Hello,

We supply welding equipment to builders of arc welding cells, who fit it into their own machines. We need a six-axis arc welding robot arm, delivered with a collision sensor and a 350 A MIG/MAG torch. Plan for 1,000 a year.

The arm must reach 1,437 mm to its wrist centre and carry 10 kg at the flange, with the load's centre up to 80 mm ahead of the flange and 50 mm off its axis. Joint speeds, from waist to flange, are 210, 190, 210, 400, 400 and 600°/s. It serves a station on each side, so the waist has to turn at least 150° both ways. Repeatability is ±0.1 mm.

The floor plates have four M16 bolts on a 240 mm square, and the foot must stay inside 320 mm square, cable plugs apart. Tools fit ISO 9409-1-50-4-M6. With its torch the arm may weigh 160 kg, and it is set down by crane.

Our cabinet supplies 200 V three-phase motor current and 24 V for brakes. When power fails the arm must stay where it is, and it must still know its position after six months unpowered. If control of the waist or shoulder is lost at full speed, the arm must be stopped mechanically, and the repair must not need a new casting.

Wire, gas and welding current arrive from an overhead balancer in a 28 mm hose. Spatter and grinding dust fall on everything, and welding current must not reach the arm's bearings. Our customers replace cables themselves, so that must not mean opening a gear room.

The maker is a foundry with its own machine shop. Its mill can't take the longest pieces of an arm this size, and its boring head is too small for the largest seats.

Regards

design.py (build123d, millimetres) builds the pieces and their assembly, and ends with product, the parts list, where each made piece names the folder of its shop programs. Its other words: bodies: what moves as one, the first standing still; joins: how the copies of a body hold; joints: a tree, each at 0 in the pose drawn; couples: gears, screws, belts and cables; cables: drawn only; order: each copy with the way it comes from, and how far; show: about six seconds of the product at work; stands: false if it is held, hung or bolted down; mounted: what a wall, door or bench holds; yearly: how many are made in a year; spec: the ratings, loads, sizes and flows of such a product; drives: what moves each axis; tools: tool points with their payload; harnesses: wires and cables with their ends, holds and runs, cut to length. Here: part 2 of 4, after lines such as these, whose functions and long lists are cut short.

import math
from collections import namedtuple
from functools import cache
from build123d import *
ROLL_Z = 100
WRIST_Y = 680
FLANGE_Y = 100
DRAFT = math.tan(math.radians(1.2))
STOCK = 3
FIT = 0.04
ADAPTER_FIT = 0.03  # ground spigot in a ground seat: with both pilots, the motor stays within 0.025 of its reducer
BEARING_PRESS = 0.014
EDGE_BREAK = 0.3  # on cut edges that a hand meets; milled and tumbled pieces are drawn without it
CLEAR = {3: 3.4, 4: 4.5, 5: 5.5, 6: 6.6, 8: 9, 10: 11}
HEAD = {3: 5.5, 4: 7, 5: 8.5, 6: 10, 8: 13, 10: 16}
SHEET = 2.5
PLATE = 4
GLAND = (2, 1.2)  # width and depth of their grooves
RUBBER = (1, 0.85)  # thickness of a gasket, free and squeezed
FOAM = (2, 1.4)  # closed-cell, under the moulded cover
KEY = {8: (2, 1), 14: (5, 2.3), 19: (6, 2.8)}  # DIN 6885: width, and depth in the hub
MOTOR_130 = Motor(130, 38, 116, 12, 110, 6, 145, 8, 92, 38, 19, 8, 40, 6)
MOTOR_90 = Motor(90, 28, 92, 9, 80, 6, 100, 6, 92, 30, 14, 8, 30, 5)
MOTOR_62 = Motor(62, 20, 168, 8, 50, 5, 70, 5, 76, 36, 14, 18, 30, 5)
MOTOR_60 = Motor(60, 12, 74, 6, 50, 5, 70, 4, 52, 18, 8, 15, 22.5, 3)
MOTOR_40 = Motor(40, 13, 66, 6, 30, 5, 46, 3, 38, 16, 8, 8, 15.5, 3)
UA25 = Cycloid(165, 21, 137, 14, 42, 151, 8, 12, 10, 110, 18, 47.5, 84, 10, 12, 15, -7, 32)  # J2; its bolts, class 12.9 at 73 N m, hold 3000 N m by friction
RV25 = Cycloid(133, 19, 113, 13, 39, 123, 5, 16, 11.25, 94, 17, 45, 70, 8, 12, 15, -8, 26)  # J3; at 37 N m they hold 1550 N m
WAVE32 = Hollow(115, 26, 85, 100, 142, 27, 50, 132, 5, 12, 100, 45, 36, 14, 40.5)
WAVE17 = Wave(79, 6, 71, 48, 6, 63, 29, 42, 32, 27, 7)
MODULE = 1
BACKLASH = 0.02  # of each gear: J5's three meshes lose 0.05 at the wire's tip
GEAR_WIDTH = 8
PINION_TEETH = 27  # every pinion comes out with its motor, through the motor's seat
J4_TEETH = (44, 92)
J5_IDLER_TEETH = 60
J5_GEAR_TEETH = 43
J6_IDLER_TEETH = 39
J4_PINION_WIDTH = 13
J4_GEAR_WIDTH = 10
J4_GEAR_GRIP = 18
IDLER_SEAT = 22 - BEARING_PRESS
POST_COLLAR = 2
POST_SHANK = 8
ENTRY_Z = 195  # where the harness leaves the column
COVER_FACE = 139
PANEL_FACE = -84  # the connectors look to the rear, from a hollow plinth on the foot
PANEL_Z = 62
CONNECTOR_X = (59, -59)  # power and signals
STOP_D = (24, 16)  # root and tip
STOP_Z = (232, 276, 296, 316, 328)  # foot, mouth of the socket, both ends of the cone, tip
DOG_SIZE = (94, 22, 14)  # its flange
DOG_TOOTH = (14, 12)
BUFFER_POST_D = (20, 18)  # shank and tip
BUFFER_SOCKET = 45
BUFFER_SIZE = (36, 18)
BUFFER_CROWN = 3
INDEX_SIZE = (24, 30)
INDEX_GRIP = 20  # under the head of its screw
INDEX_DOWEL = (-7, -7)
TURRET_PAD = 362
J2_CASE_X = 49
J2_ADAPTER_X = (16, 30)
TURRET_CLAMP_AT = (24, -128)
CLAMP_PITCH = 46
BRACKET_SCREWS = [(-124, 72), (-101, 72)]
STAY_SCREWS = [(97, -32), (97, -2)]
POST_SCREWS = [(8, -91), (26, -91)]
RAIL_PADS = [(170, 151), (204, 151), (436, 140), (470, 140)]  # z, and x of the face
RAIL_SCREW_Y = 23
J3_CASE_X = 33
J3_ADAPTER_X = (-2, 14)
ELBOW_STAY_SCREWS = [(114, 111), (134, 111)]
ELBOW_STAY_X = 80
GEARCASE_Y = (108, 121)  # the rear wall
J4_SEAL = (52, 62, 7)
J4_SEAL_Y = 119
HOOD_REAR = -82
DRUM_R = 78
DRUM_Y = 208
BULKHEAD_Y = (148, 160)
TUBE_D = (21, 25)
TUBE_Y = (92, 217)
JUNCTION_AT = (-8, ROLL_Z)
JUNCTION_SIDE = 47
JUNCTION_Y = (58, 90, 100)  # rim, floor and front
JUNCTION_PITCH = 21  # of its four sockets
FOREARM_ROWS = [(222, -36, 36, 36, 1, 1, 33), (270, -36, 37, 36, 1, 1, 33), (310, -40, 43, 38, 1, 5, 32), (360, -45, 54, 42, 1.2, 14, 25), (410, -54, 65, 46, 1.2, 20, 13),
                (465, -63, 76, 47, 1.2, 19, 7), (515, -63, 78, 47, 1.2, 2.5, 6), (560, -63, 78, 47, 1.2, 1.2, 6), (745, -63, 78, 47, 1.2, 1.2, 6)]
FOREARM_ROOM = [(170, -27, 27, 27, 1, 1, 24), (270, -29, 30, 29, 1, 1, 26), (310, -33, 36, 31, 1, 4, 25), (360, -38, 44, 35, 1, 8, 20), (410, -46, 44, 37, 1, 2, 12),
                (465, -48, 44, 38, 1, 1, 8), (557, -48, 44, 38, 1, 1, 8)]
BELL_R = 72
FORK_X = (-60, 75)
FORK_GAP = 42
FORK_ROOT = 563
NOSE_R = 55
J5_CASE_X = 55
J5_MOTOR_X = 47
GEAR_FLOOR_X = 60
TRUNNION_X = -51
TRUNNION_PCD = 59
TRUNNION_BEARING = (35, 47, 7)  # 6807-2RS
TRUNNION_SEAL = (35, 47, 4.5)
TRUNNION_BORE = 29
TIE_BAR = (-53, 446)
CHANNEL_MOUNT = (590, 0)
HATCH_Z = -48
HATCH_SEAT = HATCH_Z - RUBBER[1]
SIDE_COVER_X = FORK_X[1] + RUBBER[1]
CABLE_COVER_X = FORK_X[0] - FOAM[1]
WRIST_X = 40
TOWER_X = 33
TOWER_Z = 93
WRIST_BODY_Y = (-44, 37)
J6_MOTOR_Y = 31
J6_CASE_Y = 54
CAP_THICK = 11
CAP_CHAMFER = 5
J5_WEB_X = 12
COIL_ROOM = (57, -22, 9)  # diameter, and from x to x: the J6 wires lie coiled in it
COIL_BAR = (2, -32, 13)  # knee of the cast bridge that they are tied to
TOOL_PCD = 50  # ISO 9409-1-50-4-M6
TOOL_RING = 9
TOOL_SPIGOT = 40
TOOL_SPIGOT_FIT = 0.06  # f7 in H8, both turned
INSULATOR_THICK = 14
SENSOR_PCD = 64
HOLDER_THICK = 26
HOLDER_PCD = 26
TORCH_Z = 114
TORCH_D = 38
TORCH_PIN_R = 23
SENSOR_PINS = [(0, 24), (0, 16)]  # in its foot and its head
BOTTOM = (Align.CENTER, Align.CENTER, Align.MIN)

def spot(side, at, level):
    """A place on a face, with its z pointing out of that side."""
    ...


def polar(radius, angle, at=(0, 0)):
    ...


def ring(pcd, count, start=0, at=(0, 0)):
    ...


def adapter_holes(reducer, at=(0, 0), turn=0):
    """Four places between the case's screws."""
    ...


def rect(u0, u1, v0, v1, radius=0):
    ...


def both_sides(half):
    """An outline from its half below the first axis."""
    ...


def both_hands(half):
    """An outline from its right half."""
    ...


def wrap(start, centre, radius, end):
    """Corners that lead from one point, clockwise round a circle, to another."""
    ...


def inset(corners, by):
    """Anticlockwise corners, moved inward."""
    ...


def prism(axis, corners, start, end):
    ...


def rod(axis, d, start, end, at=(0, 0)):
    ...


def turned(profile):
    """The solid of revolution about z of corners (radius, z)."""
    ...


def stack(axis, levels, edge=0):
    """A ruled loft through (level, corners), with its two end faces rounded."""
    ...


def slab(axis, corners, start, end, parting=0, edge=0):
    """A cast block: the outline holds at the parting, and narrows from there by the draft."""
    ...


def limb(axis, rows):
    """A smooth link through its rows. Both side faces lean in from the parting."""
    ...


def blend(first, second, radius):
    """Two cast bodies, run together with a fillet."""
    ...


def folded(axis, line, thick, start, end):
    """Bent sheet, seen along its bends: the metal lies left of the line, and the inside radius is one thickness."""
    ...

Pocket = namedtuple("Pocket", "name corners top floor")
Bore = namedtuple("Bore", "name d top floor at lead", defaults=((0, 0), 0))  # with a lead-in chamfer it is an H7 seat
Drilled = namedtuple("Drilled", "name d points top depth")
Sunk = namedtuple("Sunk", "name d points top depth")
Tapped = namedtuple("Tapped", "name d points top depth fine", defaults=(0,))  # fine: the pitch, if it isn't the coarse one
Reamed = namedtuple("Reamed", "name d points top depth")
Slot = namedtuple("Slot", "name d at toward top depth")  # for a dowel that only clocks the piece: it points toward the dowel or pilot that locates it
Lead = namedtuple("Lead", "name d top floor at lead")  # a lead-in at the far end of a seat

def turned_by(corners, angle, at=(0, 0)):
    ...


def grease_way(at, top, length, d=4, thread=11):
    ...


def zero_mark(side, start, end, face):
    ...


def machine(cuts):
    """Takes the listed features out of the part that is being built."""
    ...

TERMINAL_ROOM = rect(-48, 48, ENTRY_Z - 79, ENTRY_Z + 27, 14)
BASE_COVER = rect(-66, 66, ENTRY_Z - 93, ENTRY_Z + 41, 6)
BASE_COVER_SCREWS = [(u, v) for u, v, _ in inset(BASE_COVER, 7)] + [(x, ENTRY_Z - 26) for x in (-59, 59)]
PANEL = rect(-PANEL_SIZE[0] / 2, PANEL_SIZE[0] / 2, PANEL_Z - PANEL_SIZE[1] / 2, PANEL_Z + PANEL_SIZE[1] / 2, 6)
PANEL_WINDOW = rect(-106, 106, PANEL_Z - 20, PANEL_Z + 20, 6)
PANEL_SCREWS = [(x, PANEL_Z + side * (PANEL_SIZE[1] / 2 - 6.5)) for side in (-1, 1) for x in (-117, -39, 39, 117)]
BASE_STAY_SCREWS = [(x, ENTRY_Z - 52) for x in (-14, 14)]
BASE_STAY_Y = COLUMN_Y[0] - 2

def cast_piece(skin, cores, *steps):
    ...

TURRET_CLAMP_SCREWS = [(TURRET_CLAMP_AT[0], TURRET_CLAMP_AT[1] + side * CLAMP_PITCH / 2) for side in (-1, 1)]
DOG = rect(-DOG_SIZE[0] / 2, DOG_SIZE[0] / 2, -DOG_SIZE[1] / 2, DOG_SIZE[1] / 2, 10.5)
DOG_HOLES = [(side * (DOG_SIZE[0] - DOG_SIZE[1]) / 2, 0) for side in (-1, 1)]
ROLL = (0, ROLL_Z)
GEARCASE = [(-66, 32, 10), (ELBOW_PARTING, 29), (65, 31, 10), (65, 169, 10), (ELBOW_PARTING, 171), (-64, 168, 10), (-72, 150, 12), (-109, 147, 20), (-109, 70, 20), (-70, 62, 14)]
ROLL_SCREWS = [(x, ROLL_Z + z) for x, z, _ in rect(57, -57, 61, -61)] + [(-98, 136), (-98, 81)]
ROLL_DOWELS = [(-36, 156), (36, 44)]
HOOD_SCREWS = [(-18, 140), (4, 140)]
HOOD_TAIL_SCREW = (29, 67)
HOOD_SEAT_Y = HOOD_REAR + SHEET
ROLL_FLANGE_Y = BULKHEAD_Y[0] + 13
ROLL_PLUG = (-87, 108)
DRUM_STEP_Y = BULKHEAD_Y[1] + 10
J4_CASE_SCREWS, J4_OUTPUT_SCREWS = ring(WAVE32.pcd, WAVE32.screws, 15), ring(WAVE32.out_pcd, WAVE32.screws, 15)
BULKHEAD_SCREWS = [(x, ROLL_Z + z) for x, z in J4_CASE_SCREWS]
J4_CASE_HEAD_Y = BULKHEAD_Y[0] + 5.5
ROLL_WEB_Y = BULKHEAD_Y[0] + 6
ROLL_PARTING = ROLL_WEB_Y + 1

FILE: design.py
ROLL_CUTS = {
    "-Y": [Pocket("joint face", rect(-150, 110, -10, 205, 32), BULKHEAD_Y[0] - 5, BULKHEAD_Y[0]),
           Drilled("to the elbow", CLEAR[6], ROLL_SCREWS, BULKHEAD_Y[0], 14),
           Sunk("heads of the J4 case screws", 9.5, BULKHEAD_SCREWS, BULKHEAD_Y[0], J4_CASE_HEAD_Y - BULKHEAD_Y[0]),
           Drilled("J4 case", CLEAR[WAVE32.screw], BULKHEAD_SCREWS, J4_CASE_HEAD_Y, 8),
           Tapped("grease outlet", 8, [ROLL_PLUG], BULKHEAD_Y[0], 18),
           Reamed("locating dowel", 4, ROLL_DOWELS[:1], BULKHEAD_Y[0], 7),
           Slot("clocking dowel", 4, ROLL_DOWELS[1], ROLL_DOWELS[0], BULKHEAD_Y[0], 7)],
    "+Y": [Bore("rim", 2 * DRUM_R + 14, DRUM_Y + 5, DRUM_Y, ROLL),
           Bore("room for the J4 output", WAVE32.out_d + 3, DRUM_Y, DRUM_STEP_Y, ROLL),
           Bore("room for the J4 case", WAVE32.case_d + 1, DRUM_STEP_Y, BULKHEAD_Y[1], ROLL),
           Bore("J4 case seat", WAVE32.spigot_d, BULKHEAD_Y[1], BULKHEAD_Y[0] - 0.5, ROLL, 1),
           Sunk("seats of the screws", 11, ROLL_SCREWS, DRUM_Y, DRUM_Y - ROLL_FLANGE_Y),
           Sunk("plug seat", 12, [ROLL_PLUG], DRUM_Y, DRUM_Y - ROLL_FLANGE_Y),
           zero_mark("+Y", (0, ROLL_Z + DRUM_R - 8), (0, ROLL_Z + DRUM_R), DRUM_Y)]}


@cache
def roll_skin():
    rear, front, floor = BULKHEAD_Y[0] - STOCK, DRUM_Y + STOCK, BULKHEAD_Y[1] + STOCK
    case, output = WAVE32.case_d / 2 - STOCK, WAVE32.out_d / 2 - 2
    with BuildPart() as skin:
        add(slab("Y", GEARCASE, rear, ROLL_FLANGE_Y + 2, ROLL_PARTING))
        fillet(skin.faces().sort_by(Axis.Y)[-1].edges(), 3)
        add(spot("+Y", ROLL, 0) * turned([(0, rear), (DRUM_R + 0.2, rear), (DRUM_R + 0.5, ROLL_PARTING), (DRUM_R - 0.8, front), (0, front)]))
        add(spot("+Y", ROLL, 0) * turned([(0, floor + 10), (38, floor + 10), (44, floor), (case - 1, floor), (case, DRUM_STEP_Y + STOCK), (output, DRUM_STEP_Y + STOCK, 3),
                                          (output + 1, front), (0, front)]), mode=Mode.SUBTRACT)
        add(spot("+Y", ROLL, 0) * turned([(0, rear), (35, rear), (32, ROLL_WEB_Y, 3), (0, ROLL_WEB_Y)]), mode=Mode.SUBTRACT)
    return skin.part


def make_roll_housing():
    with BuildPart() as housing:
        add(roll_skin())
        machine(ROLL_CUTS)
    return housing.part


# ================================================================ forearm
BEND = (WRIST_Y, 0)
ROOT_Y = BULKHEAD_Y[1] + WAVE32.face
J5_IDLERS = [(WRIST_Y - MODULE * (J5_GEAR_TEETH + J5_IDLER_TEETH * k) / 2, 0) for k in (1, 3)]
J5_MOTOR_AT = (J5_IDLERS[1][0] - MODULE * (J5_IDLER_TEETH + PINION_TEETH) / 2, 0)
SIDE_COVER = both_sides([(464, 0, 14), (510, -45, 20), (715, -45, 20), (734, -16, 50)])
SIDE_COVER_SCREWS = both_sides([(484, 0), (524, -38), (592, -38), (652, -38), (718, -28)])
SIDE_COVER_PLUGS = [(525, 0), (704, 0)]
CABLE_COVER = both_sides([(412, -40, 10), (470, -45, 40), (715, -45, 20), (734, -16, 50)])
CABLE_COVER_SCREWS = both_sides([(419, 0), (480, -39), (590, -39), (700, -39)])
HATCH = rect(-38, 38, 422, 512, 7)
HATCH_SCREWS = [(u, v) for u, v, _ in inset(HATCH, 7)]
FOREARM_CUTS = {
    "+X": [Pocket("cover face", rect(410, 790, -90, 90, 42), FORK_X[1] + 6, FORK_X[1]),
           Pocket("gear case", both_sides([(506, -19, 14), (532, -19, 10), (548, -33, 20), (WRIST_Y, -33, 11)]), FORK_X[1], GEAR_FLOOR_X),
           Bore("room for the J5 flange", WAVE17.flange_d + 1, FORK_X[1], J5_CASE_X - WAVE17.flange, BEND),
           Bore("J5 case seat", WAVE17.body_d, J5_CASE_X - WAVE17.flange, FORK_GAP - 1, BEND, 0.6),
           Bore("J5 motor seat", MOTOR_60.pilot, FORK_X[1], J5_MOTOR_X - 4, J5_MOTOR_AT, 0.5),
           Tapped("J5 case", 4, ring(WAVE17.pcd, 6, 0, BEND), J5_CASE_X - WAVE17.flange, 9),
           Reamed("idler posts", 8, J5_IDLERS, GEAR_FLOOR_X, POST_SHANK + 1),
           Tapped("side cover", 4, SIDE_COVER_SCREWS, FORK_X[1], 9.5)],
    "-X": [Pocket("cover face", rect(340, 790, -90, 90, 42), FORK_X[0] - 6, FORK_X[0]),
           Pocket("wire way", rect(540, WRIST_Y, -31, 31, 11), FORK_X[0], TRUNNION_X),
           Bore("room for the trunnion", 72, FORK_X[0], TRUNNION_X, BEND),
           Bore("trunnion seat", 48, TRUNNION_X, 1 - FORK_GAP, BEND, 0.6),
           Pocket("J5 motor face", rect(J5_MOTOR_AT[0] - 33, J5_MOTOR_AT[0] + 31.5, -32, 32, 10.5), J5_MOTOR_X - 4, J5_MOTOR_X),
           Lead("J5 motor seat", MOTOR_60.pilot, J5_MOTOR_X, GEAR_FLOOR_X, J5_MOTOR_AT, 0.8),
           Tapped("tie mount", 3, [CHANNEL_MOUNT], TRUNNION_X, 10),
           Tapped("trunnion", 4, ring(TRUNNION_PCD, 4, 45, BEND), TRUNNION_X, 11),
           Tapped("cable cover", 4, CABLE_COVER_SCREWS, FORK_X[0], 7.5)],
    "-Y": [Bore("root face", WAVE32.out_d + 16, ROOT_Y - 7, ROOT_Y),
           Bore("J4 output seat", WAVE32.pilot, ROOT_Y, ROOT_Y + 5, lead=0.8),
           Tapped("J4 output", WAVE32.screw, J4_OUTPUT_SCREWS, ROOT_Y, 13.5),
           zero_mark("-Y", (0, BELL_R - 2), (0, BELL_R + 2), ROOT_Y)],
    "-Z": [Pocket("hatch face", rect(-75, 75, 385, 550, 32), HATCH_Z - 5, HATCH_Z),
           Tapped("hatch", 4, HATCH_SCREWS, HATCH_Z, 6),
           zero_mark("-Z", (-FORK_GAP - 8, WRIST_Y), (-FORK_GAP, WRIST_Y), -FOREARM_ROWS[-1][3])]}
J5_MOTOR_SCREWS = ring(MOTOR_60.pcd, 4, 45, J5_MOTOR_AT)
J5_MOTOR_HEAD_X = GEAR_FLOOR_X - 4
FOREARM_CUTS["+X"] += [Sunk("heads of the J5 motor screws", 8, J5_MOTOR_SCREWS, FORK_X[1], FORK_X[1] - J5_MOTOR_HEAD_X),
                       Drilled("J5 motor", CLEAR[4], J5_MOTOR_SCREWS, J5_MOTOR_HEAD_X, 13)]


@cache
def forearm_skin():
    """A bell, a round neck, and a body that widens into the fork."""
    bell = spot("+Y", (0, 0), ROOT_Y) * turned([(0, -6), (BELL_R, -6), (BELL_R, 19, 4), (44, 34, 30), (33, 66), (0, 66)])
    gap = [(z, rect(-FORK_GAP - abs(z) * DRAFT, FORK_GAP + abs(z) * DRAFT, root, 800, 10)) for z, root in [(-52, FORK_ROOT - 16), (-38, FORK_ROOT - 1), (0, FORK_ROOT), (52, FORK_ROOT - 1.5)]]
    with BuildPart() as skin:
        add([limb("Y", FOREARM_ROWS), bell & slab("Z", rect(-90, 90, ROOT_Y - 4, 400), -80, 80)])
        add(prism("X", rect(WRIST_Y, 800, -70, 70), -90, 90) - rod("X", 2 * NOSE_R, -100, 100, BEND), mode=Mode.SUBTRACT)
        add(stack("Z", gap), mode=Mode.SUBTRACT)
        add(slab("Z", inset(HATCH, -1), HATCH_Z - 2, HATCH_Z + 6, HATCH_Z + 6))
        # Where the body narrows, a raised land carries the rear end of each cover's gasket.
        add(prism("X", both_sides([(462, 0, 15), (509, -46, 20), (540, -46, 4)]), 30, 90) & slab("Z", rect(50, FORK_X[1] + 3.5, 380, 560), -50, 50))
        add(prism("X", both_sides([(410, -41, 10), (470, -46, 40), (500, -46, 4)]), -90, -30) & slab("Z", rect(FORK_X[0] - 3.5, -38, 410.5, 560), -50, 50))
    return skin.part


@cache
def forearm_cores():
    with BuildPart() as room:
        add(limb("Y", FOREARM_ROOM))
        add(spot("+Y", (0, 0), ROOT_Y) * turned([(0, -42), (46, -42), (46, 14, 10), (34, 28, 20), (22, 56), (0, 56)]))
        add(prism("X", rect(436, 556.8, -33, 33, 6), -100, -30))
        add(prism("Z", inset(HATCH, 13), -75, -20))
        add(spot("+Y", (TIE_BAR[0], 0), TIE_BAR[1]) * turned([(0, -20), (4, -20), (4, 8), (5.5, 10), (5.5, 14), (0, 14)]), mode=Mode.SUBTRACT)
    return [room.part]


def make_forearm():
    return cast_piece(forearm_skin(), forearm_cores(), FOREARM_CUTS)


# ================================================================ wrist body
J6_IDLER_AT = (0, MODULE * (PINION_TEETH + J6_IDLER_TEETH) / 2)
J6_MOTOR_AT = (0, 2 * J6_IDLER_AT[1])
J6_MOTOR_SCREWS = ring(MOTOR_40.pcd, 4, 45, J6_MOTOR_AT)
J5_FACE = J5_CASE_X - WAVE17.face
BEARING_X = TRUNNION_SEAL[2] + 1 - WRIST_X
NOSE_SCREWS = [(x * side, z) for x, z in [(27, 48), (26, 83), (21, -21)] for side in (-1, 1)]
NOSE_DOWELS = [(-27, 65), (27, 65)]
CAP_SCREWS = [(x * side, z) for x, z in [(25.5, 85), (25.5, 32)] for side in (-1, 1)]
WRIST_CUTS = {
    "+Y": [Pocket("nose face", rect(-75, 75, -75, 130, 32), WRIST_BODY_Y[1] + 6, WRIST_BODY_Y[1]),
           Bore("J6 motor seat", MOTOR_40.pilot, WRIST_BODY_Y[1], J6_MOTOR_Y - 4, J6_MOTOR_AT, 0.3),
           Bore("room for the gear screw", 14, WRIST_BODY_Y[1], WRIST_BODY_Y[1] - 3),
           Tapped("J6 motor", 3, J6_MOTOR_SCREWS, WRIST_BODY_Y[1], 9.5),
           Reamed("idler post", 8, [J6_IDLER_AT], WRIST_BODY_Y[1], POST_SHANK + 1),
           Reamed("dowels", 4, NOSE_DOWELS, WRIST_BODY_Y[1], 6),
           Tapped("nose", 4, NOSE_SCREWS, WRIST_BODY_Y[1], 9)],
    "-Y": [Pocket("cap face", rect(-75, 75, -75, 130, 32), WRIST_BODY_Y[0] - 6, WRIST_BODY_Y[0]),
           Pocket("J6 motor face", rect(-21.5, 21.5, J6_MOTOR_AT[1] - 21.5, J6_MOTOR_AT[1] + 21.5, 8.5), J6_MOTOR_Y - 4, J6_MOTOR_Y),
           Lead("J6 motor seat", MOTOR_40.pilot, J6_MOTOR_Y, WRIST_BODY_Y[1], J6_MOTOR_AT, 0.8),
           Tapped("cap", 3, CAP_SCREWS, WRIST_BODY_Y[0], 7.5)],
    "+X": [Bore("right cheek", 120, WRIST_X + 5, WRIST_X),
           Bore("room for the J5 case", WAVE17.body_d + 3, WRIST_X, J5_FACE + 2),
           Bore("J5 output seat", WAVE17.out_d, J5_FACE + 2, J5_FACE, lead=0.5),
           Drilled("J5 output", CLEAR[5], ring(WAVE17.out_pcd, 6), J5_FACE, 13)],
    "-X": [Bore("left cheek", 120, -WRIST_X - 5, -WRIST_X),
           Bore("wire room", 43, -WRIST_X, J5_WEB_X),
           Bore("seat of bearing and seal", TRUNNION_BEARING[1] - BEARING_PRESS, -WRIST_X, BEARING_X + TRUNNION_BEARING[2], lead=0.6),
           zero_mark("-X", (0, -42), (0, -32), -WRIST_X)]}


@cache
def wrist_skin():
    """The barrel that turns in the fork, and the tower that holds the J6 motor."""
    y0, y1 = WRIST_BODY_Y[0] - STOCK, WRIST_BODY_Y[1] + STOCK
    barrel = slab("X", [(y0 + 1, -40, 38), (y1 - 1, -40, 12), (y1 - 1, 40, 24), (y0 + 1, 40, 38)], -WRIST_X - 2, WRIST_X + 2, edge=3)
    with BuildPart() as skin:
        add(blend(barrel, slab("X", rect(y0, y1, -18, TOWER_Z + 1, 5), -TOWER_X, TOWER_X, edge=3), 3))
        add(slab("X", rect(-14, y1 - 2, -43, -30, 6), -8, 8, edge=1.5))  # rib under the barrel
    return skin.part


@cache
def wrist_cores():
    z, (d, x0, x1), (x, y, top) = J6_MOTOR_AT[1], COIL_ROOM, COIL_BAR
    with BuildPart() as room:
        add(prism("Y", rect(-22, 22, z - 22, z + 22, 8), -95, J6_MOTOR_Y - 2))
        add(prism("Y", rect(-20, 10, -6, z, 6), -95, -6))
        add(spot("+X", (0, 0), 0) * Rot(0, 0, 150) * turned([(0, x0), (d / 2, x0, 3), (d / 2, x1, 3), (0, x1)]))
        add([rod("Z", 6, -10, top, (x, y)), rod("X", 6, x, 15, (y, top)), Pos(x, y, top) * Solid.make_sphere(3.3)], mode=Mode.SUBTRACT)
    return [room.part]


def make_wrist_body():
    return cast_piece(wrist_skin(), wrist_cores(), WRIST_CUTS)


# ================================================================ milled pieces
def milled(axis, corners, start, end, *steps):
    with BuildPart() as piece:
        add(prism(axis, corners, start, end))
        for cuts in steps:
            machine(cuts)
    return piece.part


NOSE = [(TOWER_X, TOWER_Z, 8), (-TOWER_X, TOWER_Z, 8), *wrap((TOWER_X, 42, 12), (0, 0), WAVE17.flange_d / 2, (-TOWER_X, 42, 12))[::-1]]
NOSE_ROOF = J6_CASE_Y - WAVE17.spigot
NOSE_HEAD_Y = J6_CASE_Y - 4.5
NOSE_ROOM = [(13, -16, 10), (22, 20, 10), (22, J6_MOTOR_AT[1] + 16, 10)]  # its right half
NOSE_CUTS = {
    "-Y": [Pocket("gear room", both_hands(NOSE_ROOM), WRIST_BODY_Y[1], NOSE_ROOF),
           Sunk("room for the gear screws", 13, [J6_IDLER_AT, J6_MOTOR_AT], NOSE_ROOF, 3.5),
           Sunk("room for the motor screws", 5, J6_MOTOR_SCREWS[:2], WRIST_BODY_Y[1], 1.5),
           Reamed("locating dowel", 4, NOSE_DOWELS[:1], WRIST_BODY_Y[1], 7),
           Slot("clocking dowel", 4, NOSE_DOWELS[1], NOSE_DOWELS[0], WRIST_BODY_Y[1], 7),
           Drilled("to the wrist body", CLEAR[4], NOSE_SCREWS, WRIST_BODY_Y[1], 14)],
    "+Y": [Bore("J6 case seat", WAVE17.spigot_d, J6_CASE_Y, NOSE_ROOF - 0.5, lead=0.5),
           Sunk("screw heads", 7.5, NOSE_SCREWS, J6_CASE_Y, J6_CASE_Y - NOSE_HEAD_Y),
           Tapped("J6 case", 4, ring(WAVE17.pcd, 6), J6_CASE_Y, 7.5),
           zero_mark("+Y", (0, 44), (0, 54), J6_CASE_Y)]}
NOSE_PLUG = (0, WRIST_BODY_Y[1] + 8)
NOSE_GREASE = {"+Z": grease_way(NOSE_PLUG, TOWER_Z, 14, thread=13.5), "-Z": grease_way(NOSE_PLUG, -WAVE17.flange_d / 2, 26)}


def make_wrist_nose():
    return milled("Y", NOSE, WRIST_BODY_Y[1], J6_CASE_Y, NOSE_CUTS, NOSE_GREASE)


CAP = rect(-TOWER_X, TOWER_X, -16, TOWER_Z, 8)
CAP_ROOM = rect(-21, 21, -9, TOWER_Z - 6, 5.5)
CAP_SEAT = WRIST_BODY_Y[0] - RUBBER[1]
CAP_Y = CAP_SEAT - CAP_THICK
CAP_HEAD_Y = CAP_SEAT - 4
CAP_CUTS = {
    "+Y": [Pocket("room for the encoder", CAP_ROOM, CAP_SEAT, CAP_Y + 2.5),
           Drilled("screws", CLEAR[3], CAP_SCREWS, CAP_SEAT, 6)],
    "-Y": [Sunk("screw heads", 6.5, CAP_SCREWS, CAP_Y, CAP_HEAD_Y - CAP_Y)]}


def make_wrist_cap():
    with BuildPart() as cap:
        add(prism("Y", CAP, CAP_Y, CAP_SEAT))
        chamfer(cap.faces().sort_by(Axis.Y)[0].edges(), CAP_CHAMFER)
        machine(CAP_CUTS)
    return cap.part


HOLDER = [(-21, -21, 12), (21, -21, 12), (21, TORCH_Z - 42, 12), (27, TORCH_Z - 24, 12), (27, TORCH_Z + 36, 5), (-27, TORCH_Z + 36, 5), (-27, TORCH_Z - 24, 12), (-21, TORCH_Z - 42, 12)]
HOLDER_PINCH = [(HOLDER_THICK / 2, TORCH_Z + 27)]
HOLDER_CUTS = {
    "-Y": [Bore("torch seat", TORCH_D, 0, HOLDER_THICK + 0.5, (0, TORCH_Z), 0.8),
           Bore("pilot", 12, 0, 4, lead=0.5),
           Drilled("to the sensor", CLEAR[5], ring(HOLDER_PCD, 4, 45), 0, HOLDER_THICK - 4),
           Reamed("dowel to the sensor", 4, [(0, -SENSOR_PINS[1][1])], 0, 7)],
    "+Y": [Sunk("screw heads", 10, ring(HOLDER_PCD, 4, 45), HOLDER_THICK, 9),
           Reamed("pin that clocks the torch", 4, [(0, TORCH_Z - TORCH_PIN_R)], HOLDER_THICK, 6)],
    "+X": [Sunk("head of the clamp screw", 11, HOLDER_PINCH, 27, 8),
           Drilled("clamp screw", CLEAR[6], HOLDER_PINCH, 19, 19),
           Tapped("clamp thread", 6, HOLDER_PINCH, 0, 18)]}
HOLDER_SLIT = 2


def make_torch_holder():
    with BuildPart() as holder:
        add(prism("Y", HOLDER, 0, HOLDER_THICK))
        machine(HOLDER_CUTS)
        with Locations((0, HOLDER_THICK / 2, TORCH_Z)):
            Box(HOLDER_SLIT, HOLDER_THICK, 40, align=BOTTOM, mode=Mode.SUBTRACT)
    return holder.part


INDEX = rect(-INDEX_SIZE[0] / 2, INDEX_SIZE[0] / 2, -INDEX_SIZE[0] / 2, INDEX_SIZE[0] / 2, 3)
INDEX_CUTS = {"-Z": [Drilled("screw", CLEAR[8], [(0, 0)], 0, INDEX_GRIP + 2), Reamed("dowel", 4, [INDEX_DOWEL], 0, 7)],
              "+Z": [Sunk("screw head", 14, [(0, 0)], INDEX_SIZE[1], INDEX_SIZE[1] - INDEX_GRIP), zero_mark("+Z", (0, -13), (0, -6), INDEX_SIZE[1])]}


def make_index_block():
    """The datum for the gauge that sets J1's zero. The turret passes over it."""
    return milled("Z", INDEX, 0, INDEX_SIZE[1], INDEX_CUTS)


DOG_HEIGHT = DOG_SIZE[2] + DOG_TOOTH[1]
DOG_GRIP = 5.5
DOG_CUTS = {"-Z": [Drilled("screws", CLEAR[8], DOG_HOLES, 0, DOG_GRIP + 2)],
            "+Z": [*[Pocket("flank of the tooth", rect(*sorted((side * DOG_TOOTH[0] / 2, side * 60)), -24, 24, 10.5), DOG_HEIGHT, DOG_SIZE[2]) for side in (-1, 1)],
                   Sunk("screw heads", 14, DOG_HOLES, DOG_SIZE[2], DOG_SIZE[2] - DOG_GRIP)]}


def make_stop_dog():
    """Sunk into the turret's underside; its solid tooth meets the stop post at 171.7 degrees."""
    return milled("Z", DOG, 0, DOG_HEIGHT, DOG_CUTS)


def about_junction(side, radius=0):
    return [(JUNCTION_AT[0] + u, JUNCTION_AT[1] + v, r) for u, v, r in rect(-side / 2, side / 2, -side / 2, side / 2, radius)]


JUNCTION, JUNCTION_ROOM = about_junction(JUNCTION_SIDE, 3), about_junction(JUNCTION_SIDE - 9, 8.5)
JUNCTION_SCREWS, JUNCTION_SOCKETS = [[(u, v) for u, v, _ in about_junction(side)] for side in (JUNCTION_SIDE - 8, JUNCTION_PITCH)]
JUNCTION_TOP = JUNCTION_AT[1] + JUNCTION_SIDE / 2
JUNCTION_HANGER = (-3, (JUNCTION_Y[1] + JUNCTION_Y[2]) / 2)
JUNCTION_CUTS = {"-Y": [Pocket("wire room", JUNCTION_ROOM, *JUNCTION_Y[:2]), Tapped("socket plate", 3, JUNCTION_SCREWS, JUNCTION_Y[0], 8.5)],
                 "+Y": [Bore("tube seat", TUBE_D[1], JUNCTION_Y[2], TUBE_Y[0], ROLL, 0.5), Bore("wire way", TUBE_D[0], TUBE_Y[0], JUNCTION_Y[1] - 0.5, ROLL)]}
JUNCTION_JIG = {"+Z": [Tapped("hood", 4, [JUNCTION_HANGER], JUNCTION_TOP, 7)]}


def make_junction_box():
    """Pressed on the cable tube's rear end, it shuts in the wrist's wires."""
    return milled("Y", JUNCTION, JUNCTION_Y[0], JUNCTION_Y[2], JUNCTION_CUTS, JUNCTION_JIG)


# ================================================================ turned pieces: profiles are (radius, z)
def lathe_piece(profile, *steps):
    with BuildPart() as piece:
        with BuildSketch(Plane.XZ):
            Polygon(*profile, align=None)
        revolve(axis=Axis.Z)
        for cuts in steps:
            machine(cuts)
    return piece.part


def adapter_profile(d, thick, room, motor, reducer):
    """z = 0 is the motor's face. The spigot fills the room before the reducer's case, and its stepped tip enters an O-ring."""
    bore, spigot, step, tip = motor.pilot / 2, (reducer.spigot_d - ADAPTER_FIT) / 2, reducer.spigot_d / 2 - GLAND[1], thick + room - 0.3
    return [(bore + 1, 0), (d / 2 - 1, 0), (d / 2, 1), (d / 2, thick), (spigot, thick), (spigot, tip - GLAND[0]), (step, tip - GLAND[0]), (step, tip - 0.6), (step - 0.4, tip),
            (step - 3, tip), (step - 3, thick), (bore, thick), (bore, 1)]

def adapter_cuts(thick, thread, motor, reducer, screw):
    holes = adapter_holes(reducer, turn=ADAPTER_TURN)
    return {"-Z": [Tapped("motor", motor.screw, ring(motor.pcd, 4, 45 - ADAPTER_TURN), 0, thread),
                   Sunk("screw heads", HEAD[screw] + 1, holes, 0, screw + 1),
                   Drilled("screws", CLEAR[screw], holes, screw + 1, thick - screw)]}


def grease_inlet(d, thick):
    """The grease goes on through the reducer, and leaves by the lower arm's hub."""
    return {"+X": grease_way((0, thick / 2), d / 2, 31)}


ADAPTER_TURN = -22.5
J2_ADAPTER_D, J3_ADAPTER_D = 168, 138
J2_ADAPTER_THICK, J3_ADAPTER_THICK = J2_ADAPTER_X[1] - J2_ADAPTER_X[0], J3_ADAPTER_X[1] - J3_ADAPTER_X[0]
J2_ADAPTER = (adapter_profile(J2_ADAPTER_D, J2_ADAPTER_THICK, J2_CASE_X - UA25.spigot - J2_ADAPTER_X[1], MOTOR_130, UA25),
              adapter_cuts(J2_ADAPTER_THICK, J2_ADAPTER_THICK + 2.5, MOTOR_130, UA25, 6))
J3_ADAPTER = (adapter_profile(J3_ADAPTER_D, J3_ADAPTER_THICK, J3_CASE_X - RV25.spigot - J3_ADAPTER_X[1], MOTOR_90, RV25),
              adapter_cuts(J3_ADAPTER_THICK, 10.5, MOTOR_90, RV25, 5))  # its motor's threads lie inside the seal, and are blind
J2_GREASE, J3_GREASE = grease_inlet(J2_ADAPTER_D, J2_ADAPTER_THICK), grease_inlet(J3_ADAPTER_D, J3_ADAPTER_THICK)


def make_j2_adapter():
    return lathe_piece(*J2_ADAPTER, J2_GREASE)


def make_j3_adapter():
    return lathe_piece(*J3_ADAPTER, J3_GREASE)


# The tool face is ISO 9409-1-50-4-M6: 63 across, pilot 31.5 H7 and 6 deep, pin hole 6 H7. z = 0 is that face.
# The screws to the J6 output lie under the pilot's wall, so they sit in a hub, which the flange covers
FLANGE_THICK = FLANGE_Y - J6_CASE_Y - WAVE17.face
TOOL_PILOT = (31.5, 6)
TOOL_PIN = (0, -TOOL_PCD / 2)
HUB_PIN = (0, TOOL_PCD / 2)
HUB_SCREWS = ring(TOOL_PCD, 4, 22.5)
HUB_HEAD_Z, FLANGE_HEAD_Z = -TOOL_PILOT[1] - 5.2, -4.5
PILOT_R, SPIGOT_R = TOOL_PILOT[0] / 2, TOOL_SPIGOT / 2
HUB = ([(5, -FLANGE_THICK), (21, -FLANGE_THICK), (21, -FLANGE_THICK - 1.5), (21.5, -FLANGE_THICK - 2), (31, -FLANGE_THICK - 2), (31.5, -FLANGE_THICK - 1.5), (31.5, -TOOL_RING),
        (SPIGOT_R - TOOL_SPIGOT_FIT / 2, -TOOL_RING), (SPIGOT_R - TOOL_SPIGOT_FIT / 2, -6.7), (SPIGOT_R - 0.5, -6.2), (5, -6.2)],
       {"+Z": [Sunk("screw heads", 9, ring(WAVE17.out_pcd, 6), -TOOL_PILOT[1], -TOOL_PILOT[1] - HUB_HEAD_Z),
               Drilled("to the J6 output", CLEAR[5], ring(WAVE17.out_pcd, 6), HUB_HEAD_Z, 3.5),
               Tapped("flange", 4, HUB_SCREWS, -TOOL_RING, 8.5),
               Reamed("dowel", 4, [HUB_PIN], -TOOL_RING, 8),
               zero_mark("+Z", (0, -33), (0, -30), -TOOL_RING)]})
FLANGE = ([(PILOT_R, -TOOL_PILOT[1]), (SPIGOT_R, -TOOL_PILOT[1]), (SPIGOT_R, 0.5 - TOOL_RING), (SPIGOT_R + 0.5, -TOOL_RING), (31, -TOOL_RING), (31.5, 0.5 - TOOL_RING), (31.5, -0.5), (31, 0),
           (PILOT_R + 0.5, 0), (PILOT_R, -0.5)],
          {"+Z": [Sunk("screw heads", 7.5, HUB_SCREWS, 0, -FLANGE_HEAD_Z),
                  Drilled("to the hub", CLEAR[4], HUB_SCREWS, FLANGE_HEAD_Z, 5.5),
                  Tapped("tool", 6, ring(TOOL_PCD, 4, 45), 0, TOOL_RING + 2),
                  Reamed("tool pin", 6, [TOOL_PIN], 0, 6),
                  Slot("clocking dowel", 4, HUB_PIN, (0, 0), 0, TOOL_RING + 0.5)]})


def make_flange_hub():
    return lathe_piece(*HUB)


def make_tool_flange():
    return lathe_piece(*FLANGE)


INSULATOR = ([(10, 0), (31.55, 0), (31.55, -2.5), (32.05, -3), (36.5, -3), (37, -2.5), (37, INSULATOR_THICK - 0.5), (36.5, INSULATOR_THICK), (10.5, INSULATOR_THICK), (10, INSULATOR_THICK - 0.5)],
             {"+Z": [Sunk("screw heads", 13, ring(TOOL_PCD, 4, 45), INSULATOR_THICK, 8),
                     Drilled("to the flange", CLEAR[6], ring(TOOL_PCD, 4, 45), 6, 7),
                     Drilled("tool pin", 6.1, [TOOL_PIN], INSULATOR_THICK, INSULATOR_THICK + 1),
                     Tapped("sensor", 4, ring(SENSOR_PCD, 4), INSULATOR_THICK, 10.5),
                     Reamed("dowel to the sensor", 4, SENSOR_PINS[:1], INSULATOR_THICK, 6)]})


def make_insulator():
    """Keeps the welding current out of the wrist."""
    return lathe_piece(*INSULATOR)


# z = 0 is the face that bears on the fork
TRUNNION_END = BEARING_X + TRUNNION_BEARING[2] + 1 - TRUNNION_X
TRUNNION_R = (TRUNNION_BEARING[0] - FIT / 2) / 2  # the bearing floats on it: the J5 reducer alone locates the wrist
TRUNNION = ([(TRUNNION_BORE / 2 + 0.5, -4), (33.5, -4), (34, -3.5), (34, 0), (24 - FIT / 2, 0), (24 - FIT / 2, 7), (23.5 - FIT / 2, 7.5), (TRUNNION_R, 7.5),
             (TRUNNION_R, TRUNNION_END - 1.5), (16.8, TRUNNION_END), (TRUNNION_BORE / 2, TRUNNION_END), (TRUNNION_BORE / 2, -3.5)],
            {"-Z": [Drilled("screws", CLEAR[4], ring(TRUNNION_PCD, 4, 45), -4, 5)]})


def make_trunnion():
    return lathe_piece(*TRUNNION)


# z = 0 is the collar's seat; the shank behind it is pressed in
TUBE_PRESS = TUBE_D[1] / 2 + 0.03
TUBE_REAR, TUBE_FRONT = [y - J4_SEAL_Y for y in TUBE_Y]
CABLE_TUBE = [(TUBE_D[0] / 2 + 0.5, TUBE_REAR), (TUBE_PRESS - 0.5, TUBE_REAR), (TUBE_PRESS, TUBE_REAR + 1), (TUBE_PRESS, 0), (14, 0), (14, 2), (TUBE_D[1] / 2 - 0.5, 2),
              (TUBE_D[1] / 2 - 0.5, TUBE_FRONT), (TUBE_D[0] / 2 + 0.5, TUBE_FRONT), (TUBE_D[0] / 2, TUBE_FRONT - 0.5), (TUBE_D[0] / 2, TUBE_REAR + 0.5)]


def make_cable_tube():
    return lathe_piece(CABLE_TUBE)


POST_TOP = POST_COLLAR + 6.8
POST_FITS = SHANK_R, JOURNAL_R = 4.015, 4
IDLER_POST = ([(0, -POST_SHANK), (3.6, -POST_SHANK), (SHANK_R, 1 - POST_SHANK), (SHANK_R, 0), (5.75, 0), (5.75, POST_COLLAR), (JOURNAL_R, POST_COLLAR), (JOURNAL_R, POST_TOP - 0.4),
               (3.6, POST_TOP), (0, POST_TOP)],
              {"+Z": [Tapped("bearing screw", 5, [(0, 0)], POST_TOP, 9.5)]})


def make_idler_post():
    return lathe_piece(*IDLER_POST)


# z = 0 is the mouth of each post's socket
STOP_FOOT, _, *STOP_CONE, STOP_TIP = [z - STOP_Z[1] for z in STOP_Z]
STOP_ROOT_R, STOP_TIP_R = (STOP_D[0] - FIT) / 2, STOP_D[1] / 2
STOP_POST = [(0, STOP_FOOT), (STOP_ROOT_R - 1, STOP_FOOT), (STOP_ROOT_R, STOP_FOOT + 1), (STOP_ROOT_R, STOP_CONE[0]), (STOP_TIP_R, STOP_CONE[1]), (STOP_TIP_R, STOP_TIP - 0.5),
             (STOP_TIP_R - 0.5, STOP_TIP), (0, STOP_TIP)]
POST_SHANK_R, POST_R, POST_END = BUFFER_POST_D[0] / 2 + 0.025, BUFFER_POST_D[1] / 2, BUFFER_SIZE[1] - BUFFER_CROWN
BUFFER_POST = [(0, -BUFFER_SOCKET), (POST_SHANK_R - 0.6, -BUFFER_SOCKET), (POST_SHANK_R, 1.5 - BUFFER_SOCKET), (POST_SHANK_R, -3), (POST_R, 0), (POST_R, POST_END - 0.8),
               (POST_R - 0.8, POST_END), (0, POST_END)]


def make_stop_post():
    """Soft and solid. It stands J1's peak torque, 9 kN. An overrun bends it at about 24 kN, 400 J in 9 degrees of J1, and it is then replaced."""
    return lathe_piece(STOP_POST)


def make_buffer_post():
    """Soft, solid and pressed in. Once its cap is flat, a J2 overrun bends it at 20 to 30 kN, 300 J in 7 degrees, and it is then pulled and replaced."""
    return lathe_piece(BUFFER_POST)


# ================================================================ gears
def gear_face(teeth):
    """Involute teeth of 20 degrees, the first on the x axis."""
    pitch = MODULE * teeth / 2
    base, root, tip = pitch * math.cos(math.radians(20)), pitch - 1.25 * MODULE, pitch + MODULE
    involute = lambda r: math.degrees(math.sqrt((r / base) ** 2 - 1) - math.acos(base / r))
    half = lambda r: 90 / teeth - math.degrees(BACKLASH / 2 / pitch) + involute(pitch) - involute(max(r, base))
    radii, edges = (root, pitch, tip), []
    for k in range(teeth):
        at = 360 * k / teeth
        up, down = [[polar(r, at + way * half(r)) for r in radii] for way in (-1, 1)]
        edges += [Edge.make_three_point_arc(*up), Edge.make_line(up[2], down[2]), Edge.make_three_point_arc(*down[::-1]),
                  Edge.make_line(down[0], polar(root, at + 360 / teeth - half(root)))]
    return Face(Wire(edges))


def keyed_blank(teeth, width, bore):
    tip = MODULE * (teeth / 2 + 1)
    return [(bore / 2 + 0.4, 0), (tip, 0), (tip, width), (bore / 2, width), (bore / 2, 0.4)]


def idler_blank(teeth):
    """The bore takes a 608 bearing against a lip."""
    tip = MODULE * (teeth / 2 + 1)
    return [(11.4, 0), (tip, 0), (tip, GEAR_WIDTH), (9.8, GEAR_WIDTH), (9.8, 7), (IDLER_SEAT / 2, 7), (IDLER_SEAT / 2, 0.4)]


def keyway(bore, start, end, play=0):
    width, depth = KEY[bore]
    return prism("Z", rect(0, bore / 2 + depth - 5 * play, play / 2 - width / 2, width / 2 - play / 2), start, end)


def spur_gear(teeth, blank, bore=None, cuts=None):
    with BuildPart() as gear:
        extrude(gear_face(teeth), max(z for _, z in blank), dir=(0, 0, 1), both=True)
        tip = max(r for r, _ in blank)
        add(turned([(r + (r == tip), z) for r, z in blank]), mode=Mode.INTERSECT)
        if bore:
            add(keyway(bore, 0, 20), mode=Mode.SUBTRACT)
        machine(cuts or {})
    return gear.part


J4_GEAR_TIP = MODULE * (J4_TEETH[1] / 2 + 1)
J4_GEAR_BORE = TUBE_D[1] / 2 + 0.5
J4_GEAR_RIM = -8  # the lip seal runs on this rim, and keeps bore and screws dry
GEARS = {
    "Wrist pinion": (PINION_TEETH, keyed_blank(PINION_TEETH, GEAR_WIDTH, 8), 8),
    "J5 gear": (J5_GEAR_TEETH, keyed_blank(J5_GEAR_TEETH, GEAR_WIDTH, 8), 8),
    "J4 pinion": (J4_TEETH[0], keyed_blank(J4_TEETH[0], J4_PINION_WIDTH, MOTOR_62.shaft), MOTOR_62.shaft),
    "J5 idler": (J5_IDLER_TEETH, idler_blank(J5_IDLER_TEETH)),
    "J6 idler": (J6_IDLER_TEETH, idler_blank(J6_IDLER_TEETH)),
    "J4 gear": (J4_TEETH[1], [(J4_GEAR_BORE, 0), (23.5, 0), (23.5, J4_GEAR_RIM), (J4_SEAL[0] / 2 - 0.7, J4_GEAR_RIM), (J4_SEAL[0] / 2, J4_GEAR_RIM + 1.5), (J4_SEAL[0] / 2, 0),
                              (J4_GEAR_TIP, 0), (J4_GEAR_TIP, J4_GEAR_WIDTH), (26.5, J4_GEAR_WIDTH), (26.5, J4_GEAR_GRIP + 3), (23, J4_GEAR_GRIP + 3),
                              (WAVE32.shaft_d / 2, J4_GEAR_GRIP + 2.5), (WAVE32.shaft_d / 2, J4_GEAR_GRIP), (J4_GEAR_BORE, J4_GEAR_GRIP)], None,
                {"-Z": [Drilled("to the hollow shaft", CLEAR[3], ring(WAVE32.shaft_pcd, 4), 0, J4_GEAR_GRIP + 1)]})}


def make_wrist_pinion():
    return spur_gear(*GEARS["Wrist pinion"])


def make_j5_gear():
    return spur_gear(*GEARS["J5 gear"])


def make_j4_pinion():
    return spur_gear(*GEARS["J4 pinion"])


def make_j5_idler():
    return spur_gear(*GEARS["J5 idler"])


def make_j6_idler():
    return spur_gear(*GEARS["J6 idler"])


def make_j4_gear():
    return spur_gear(*GEARS["J4 gear"])


# ================================================================ sheet and moulded pieces
def pierce(axis, d, points, start, end):
    add([rod(axis, d, start, end, at) for at in points], mode=Mode.SUBTRACT)


def make_side_cover():
    x0, x1 = SIDE_COVER_X, SIDE_COVER_X + PLATE
    with BuildPart() as cover:
        add(prism("X", SIDE_COVER, x0, x1))
        pierce("X", CLEAR[4], SIDE_COVER_SCREWS, x0, x1)
        pierce("X", 4, SIDE_COVER_PLUGS, x0, x1)
    return cover.part


def make_hatch():
    with BuildPart() as hatch:
        add(prism("Z", HATCH, HATCH_SEAT - SHEET, HATCH_SEAT))
        pierce("Z", CLEAR[4], HATCH_SCREWS, HATCH_SEAT - SHEET, HATCH_SEAT)
    return hatch.part


HOUSING_HOLES = [(u, v) for u in (-51.5, 51.5) for v in (-16, 16)]  # panel housing of size 16B
HOUSING_SCREWS = [(x + u, PANEL_Z + v) for x in CONNECTOR_X for u, v in HOUSING_HOLES]
PLATE_Y = (PANEL_FACE - RUBBER[1], PANEL_FACE - RUBBER[1] - PLATE)
BASE_COVER_Y = (COVER_FACE + RUBBER[1], COVER_FACE + RUBBER[1] + PLATE)


def make_connector_plate():
    with BuildPart() as plate:
        add(prism("Y", PANEL, *PLATE_Y))
        add([prism("Y", rect(x - 43, x + 43, PANEL_Z - 17.5, PANEL_Z + 17.5, 2), *PLATE_Y) for x in CONNECTOR_X], mode=Mode.SUBTRACT)
        pierce("Y", CLEAR[4], PANEL_SCREWS, *PLATE_Y)
        pierce("Y", 4, HOUSING_SCREWS, *PLATE_Y)
    return plate.part


def make_base_cover():
    """Behind it lie the harness's turn and the earth screw."""
    with BuildPart() as cover:
        add(prism("Y", BASE_COVER, *BASE_COVER_Y))
        pierce("Y", CLEAR[4], BASE_COVER_SCREWS, *BASE_COVER_Y)
    return cover.part


JUNCTION_PLATE_Y = (JUNCTION_Y[0] - RUBBER[1] - PLATE, JUNCTION_Y[0] - RUBBER[1])
SOCKET_THREAD = (12, 1)


def make_socket_plate():
    with BuildPart() as plate:
        add(prism("Y", JUNCTION, *JUNCTION_PLATE_Y))
        pierce("Y", CLEAR[3], JUNCTION_SCREWS, *JUNCTION_PLATE_Y)
        pierce("Y", SOCKET_THREAD[0], JUNCTION_SOCKETS, *JUNCTION_PLATE_Y)
    return plate.part


BRACKET_X = (-136, -52)
BRACKET_Y = (-34, 56)
BRACKET_TOP = 516
BATTERY_AT = (-94, 471)
LID_HOLES = [(-36, 0), (36, 0)]
CASE_HOLES = [(-35.5, -18), (35.5, 18)]
CASE_COLLAR = (-26, 18)
*BATTERY_SCREWS, BATTERY_LEAD = [(BATTERY_AT[0] + u, BATTERY_AT[1] + v) for u, v in [*CASE_HOLES, CASE_COLLAR]]
BOX_SIZE = (76, 46, 29)  # the board's enclosure, under the roof and against the rear leg
BOX_X = -103
BOX_SCREW = (-101, -23)
BOARD_SIZE = (48, 36, 1.6)
BOARD_HOLES = [(u, v) for u, v, _ in rect(-20, 20, -14, 14)]


def make_battery_bracket():
    (x0, x1), (y0, y1) = BRACKET_X, BRACKET_Y
    with BuildPart() as bracket:
        add(folded("X", [(y1 + 26, TURRET_PAD + PLATE), (y1, TURRET_PAD + PLATE), (y1, BRACKET_TOP), (y0, BRACKET_TOP), (y0, 430)], PLATE, x0, x1))
        add(prism("Y", rect(-91, 0, 300, 461, 8), 0, 100), mode=Mode.SUBTRACT)
        pierce("Z", CLEAR[6], BRACKET_SCREWS, TURRET_PAD, TURRET_PAD + PLATE)
        pierce("Y", 3, BATTERY_SCREWS, y0, y0 + PLATE)
        pierce("Y", 15, [BATTERY_LEAD], y0, y0 + PLATE)
        pierce("Z", CLEAR[4], [BOX_SCREW], BRACKET_TOP - PLATE, BRACKET_TOP)
    return bracket.part


def make_battery_board():
    with BuildPart() as board:
        Box(*BOARD_SIZE, align=BOTTOM)
        with Locations(*BOARD_HOLES):
            Hole(1.6)
    return board.part


def tie_slots(axis, at, angle, start, end):
    """Two slots along the bundle, with a bridge between them for a cable tie."""
    for side in (-8, 8):
        add(prism(axis, turned_by(rect(-4.5, 4.5, side - 2, side + 2, 1), angle, at), start, end), mode=Mode.SUBTRACT)


RAIL_TIES = [(187, RAIL_PADS[0][1]), (270, RAIL_PADS[0][1]), (415, RAIL_PADS[-1][1]), (453, RAIL_PADS[-1][1])]


def rail_as_cut():
    (z0, x0), (z1, _), (z2, _), (z3, x1) = RAIL_PADS
    half = [(30, z0 - 9, 4), (30, z1 + 9, 3), (19, z1 + 16, 3), (19, z2 - 16, 3), (30, z2 - 9, 3), (30, z3 + 9, 4)]
    with BuildPart() as rail:
        add(folded("Y", [(x1, z3 + 20), (x1, z2 - 41), (x0, z0 + 130), (x0, z0 - 20)], SHEET, -40, 40))
        add(prism("X", both_hands(half), 100, 200), mode=Mode.INTERSECT)
        pierce("X", CLEAR[5], [(side * RAIL_SCREW_Y, z) for z, _ in RAIL_PADS for side in (-1, 1)], 100, 200)
        for z, _ in RAIL_TIES:
            tie_slots("X", (0, z), 90, 100, 200)
    return rail.part


def make_cable_rail():
    """Hands and the harness meet its edges, which are broken on both sides."""
    with BuildPart() as rail:
        add(rail_as_cut())
        sides = [edge for face in rail.faces() if abs(face.normal_at().X) > 0.9 for edge in face.edges()]
        chamfer([edge for edge in sides if sides.count(edge) == 1], EDGE_BREAK)
    return rail.part


STAY_TIE = (128, -17)
STAY_ANGLE = 60  # of its slots from x


def make_turret_stay():
    """Its tie points the J2 loop outward, so that the loop passes outside the base's index block as J1 turns."""
    with BuildPart() as stay:
        add(prism("Z", rect(88, 146, -42, 8, 6), TURRET_PAD, TURRET_PAD + SHEET))
        pierce("Z", CLEAR[6], STAY_SCREWS, TURRET_PAD, TURRET_PAD + SHEET)
        tie_slots("Z", STAY_TIE, STAY_ANGLE, TURRET_PAD, TURRET_PAD + SHEET)
    return stay.part


POST_Y = -75
POST_TIE = (24, 422)


def make_cable_post():
    x, z = POST_TIE
    with BuildPart() as post:
        add(folded("X", [(POST_Y - 24, TURRET_PAD), (POST_Y, TURRET_PAD), (POST_Y, z + 15)], PLATE, x - 24, x + 10))
        add(prism("Y", rect(x - 40, x - 10, TURRET_PAD + 20, z + 30, 5), POST_Y - PLATE, POST_Y), mode=Mode.SUBTRACT)
        pierce("Z", CLEAR[6], POST_SCREWS, TURRET_PAD, TURRET_PAD + PLATE)
        tie_slots("Y", POST_TIE, 0, POST_Y - PLATE, POST_Y)
    return post.part


LOOP_STAY_AT = (-30, -146)  # where its tongue begins to fall
LOOP_STAY_Z = TURRET_PAD + PLATE
LOOP_SLOPE = 56
LOOP_KNEE = polar(18, 180 + LOOP_SLOPE / 2, (LOOP_STAY_AT[1], LOOP_STAY_Z))
LOOP_TIE = Pos(LOOP_STAY_AT[0], *polar(15, 180 + LOOP_SLOPE, LOOP_KNEE)) * Rot(LOOP_SLOPE, 0, 0)


def make_loop_stay():
    """It lies under the harness clamp. Its tongue points the J1 loop outward and down, so that the loop swings alike to both sides."""
    (x, y), (u, v) = LOOP_STAY_AT, TURRET_CLAMP_AT
    foot = [(x - 15, y + 6), (u - 12, y + 6, 3), (u - 12, v - 31, 4), (u + 12, v - 31, 4), (u + 12, v + 28, 4), (u - 12, v + 28, 4), (u - 12, v + 4, 4), (x - 15, v + 4, 8)]
    with BuildPart() as stay:
        add(prism("Z", foot, TURRET_PAD, LOOP_STAY_Z))
        add(folded("X", [(y + 6, LOOP_STAY_Z), (y, LOOP_STAY_Z), LOOP_KNEE, polar(24, 180 + LOOP_SLOPE, LOOP_KNEE)], PLATE, x - 15, x + 15))
        pierce("Z", CLEAR[6], TURRET_CLAMP_SCREWS, TURRET_PAD, LOOP_STAY_Z)
        add(prism("Z", rect(u - CLEAR[6] / 2, u + CLEAR[6] / 2, v + CLAMP_PITCH / 2, v + CLAMP_PITCH), TURRET_PAD, LOOP_STAY_Z), mode=Mode.SUBTRACT)
        with Locations(LOOP_TIE):
            tie_slots("Z", (0, 0), 90, -PLATE, 0)
    return stay.part


BASE_TIE = (0, 28)
BASE_SHELF_Z = ENTRY_Z - 14.5


def make_base_stay():
    with BuildPart() as stay:
        add(folded("X", [(BASE_STAY_Y, ENTRY_Z - 62), (BASE_STAY_Y, BASE_SHELF_Z - 18), (BASE_TIE[1] + 13, BASE_SHELF_Z), (BASE_TIE[1] - 8, BASE_SHELF_Z)], SHEET, -24, 24))
        pierce("Y", CLEAR[6], BASE_STAY_SCREWS, BASE_STAY_Y - SHEET, BASE_STAY_Y)
        tie_slots("Z", BASE_TIE, 90, BASE_SHELF_Z - SHEET, BASE_SHELF_Z)
    return stay.part


ELBOW_FOLD = (ELBOW_STAY_X + PLATE, 125)
ELBOW_LEAN = 25
ELBOW_TIE = Pos(ELBOW_FOLD[0], 200, ELBOW_FOLD[1]) * Rot(0, -ELBOW_LEAN, 0) * Pos(0, 0, 21) * Rot(130, 0, 0)


def make_elbow_stay():
    """Its tab leans in over the drum, and keeps the harness out of the lower arm's sweep."""
    x1, y = ELBOW_FOLD[0], ELBOW_TIE.position.Y
    with BuildPart() as stay:
        add(folded("Y", [(x1, 90), ELBOW_FOLD, polar(36, 90 + ELBOW_LEAN, ELBOW_FOLD)], PLATE, 90, 230))
        add(prism("X", [(105, 102, 5), (y + 17, 102, 14), (y + 17, 170), (y - 17, 170), (y - 17, 120, 3), (105, 120, 5)], 50, 100), mode=Mode.INTERSECT)
        pierce("X", CLEAR[5], ELBOW_STAY_SCREWS, ELBOW_STAY_X, x1)
        with Locations(ELBOW_TIE):
            tie_slots("X", (0, 0), 0, -PLATE, 0)
    return stay.part


HOOD_MOUNTS = [(26, 6), (29, -42)]
HOOD_X = (-27, 42)
HOOD_Z = 126


def make_elbow_hood():
    """Roof, rear wall and right wall over the harness's branches behind the elbow."""
    (x0, x1), front = HOOD_X, GEARCASE_Y[0] - SHEET
    with BuildPart() as hood:
        add(folded("X", [(front, 150), (front, HOOD_Z), (HOOD_REAR, HOOD_Z), (HOOD_REAR, 59)], SHEET, x0, x1 - 2 * SHEET))
        add(prism("Z", rect(14, 80, 24, 140, 10), 100, 160), mode=Mode.SUBTRACT)
        add(prism("Z", rect(x1 - 3 * SHEET, 80, HOOD_REAR, HOOD_REAR + 3 * SHEET), 50, 160), mode=Mode.SUBTRACT)
        add(folded("Y", [(x1, 84), (x1, HOOD_Z), (x1 - 12, HOOD_Z)], SHEET, HOOD_REAR + 3 * SHEET, 24))
        pierce("Z", CLEAR[4], HOOD_MOUNTS + [JUNCTION_HANGER], HOOD_Z - SHEET, HOOD_Z)
        pierce("Y", CLEAR[5], HOOD_SCREWS, front, GEARCASE_Y[0])
        pierce("Y", CLEAR[5], [HOOD_TAIL_SCREW], HOOD_REAR, HOOD_SEAT_Y)
    return hood.part


COVER_WALL = 2.5
COVER_DISH = rect(428, WRIST_Y + 44, -33, 33, 22)
COVER_RISE = 13
COVER_FILLET = COVER_WALL / 2  # where the dish rises from the flange


def cable_cover_dish(wall):
    x = CABLE_COVER_X
    dish = stack("X", [(x - COVER_RISE + wall, inset(COVER_DISH, 3 + wall)), (x + wall, inset(COVER_DISH, wall))])
    return dish.fillet(4.5 - wall, dish.faces().sort_by(Axis.X)[0].edges())


def cable_cover_outside():
    with BuildPart() as cover:
        add(blend(prism("X", CABLE_COVER, CABLE_COVER_X - COVER_WALL, CABLE_COVER_X), cable_cover_dish(0), COVER_FILLET))
        pierce("X", CLEAR[4], CABLE_COVER_SCREWS, CABLE_COVER_X - COVER_WALL, CABLE_COVER_X)
    return cover.part


def cable_cover_core():
    """The room under the cover. Its mouth is rounded by one wall more than the fillet outside, so the wall stays even."""
    return blend(prism("X", CABLE_COVER, CABLE_COVER_X, CABLE_COVER_X + 2 * COVER_WALL), cable_cover_dish(COVER_WALL), COVER_FILLET + COVER_WALL)


def make_cable_cover():
    with BuildPart() as cover:
        add(cable_cover_outside())
        add(cable_cover_core(), mode=Mode.SUBTRACT)
    return cover.part


# ================================================================ gaskets
Gasket = namedtuple("Gasket", "side face thick outside window screws screw")
GASKETS = {
    "Side gasket": Gasket("+X", FORK_X[1], RUBBER[0], SIDE_COVER, both_sides([(498, -16, 8), (535, -31, 10), (700, -31, 8), (722, -10, 8)]), SIDE_COVER_SCREWS, 4),
    "Cable gasket": Gasket("-X", FORK_X[0], FOAM[0], CABLE_COVER, COVER_DISH, CABLE_COVER_SCREWS, 4),
    "Hatch gasket": Gasket("-Z", HATCH_Z, RUBBER[0], HATCH, inset(HATCH, 12), HATCH_SCREWS, 4),
    "Cap gasket": Gasket("-Y", WRIST_BODY_Y[0], RUBBER[0], CAP, CAP_ROOM, CAP_SCREWS, 3),
    "Base gasket": Gasket("+Y", COVER_FACE, RUBBER[0], BASE_COVER, TERMINAL_ROOM, BASE_COVER_SCREWS, 4),
    "Panel gasket": Gasket("-Y", PANEL_FACE, RUBBER[0], PANEL, PANEL_WINDOW, PANEL_SCREWS, 4),
    "Junction gasket": Gasket("-Y", JUNCTION_Y[0], RUBBER[0], JUNCTION, JUNCTION_ROOM, JUNCTION_SCREWS, 3)}


def make_gasket(g):
    ends = g.face, g.face + (g.thick if "+" in g.side else -g.thick)
    with BuildPart() as gasket:
        add(prism(g.side, g.outside, *ends))
        add(prism(g.side, g.window, *ends), mode=Mode.SUBTRACT)
        pierce(g.side, CLEAR[g.screw], g.screws, *ends)
    return gasket.part


# ================================================================ bought: servo motors. z = 0 is the flange's face, the shaft points to +z, the sockets to +x
def tube(inner, outer, z0, z1):
    return lathe_piece([(inner / 2, z0), (outer / 2, z0), (outer / 2, z1), (inner / 2, z1)])


MOTOR_SEAL_Z = 2.6
CASE_SEAL_Z = -7


def gland(r, z):
    """The corners of an O-ring's groove in a pilot."""
    half, deep = GLAND[0] / 2, GLAND[1]
    return [(r, z - half), (r - deep, z - half), (r - deep, z + half), (r, z + half)]


def motor_inside(m):
    """Journal, bearing diameter and width, rotor diameter, and the z at which rotor room and brake room part."""
    return m.shaft + 4, round(0.25 * m.side) + m.shaft + 4, round(0.11 * m.side), round(0.3 * m.side) + m.shaft + 6, -round(0.64 * m.length)


def motor_sockets(m):
    """The mouths of the power and the encoder socket."""
    proud = 6 if m.side > 60 else 2
    return (m.side / 2 + proud, 0, -round(0.8 * m.length)), (m.cap_d / 2 + proud, 0, -m.length - round(0.35 * m.cap_h))
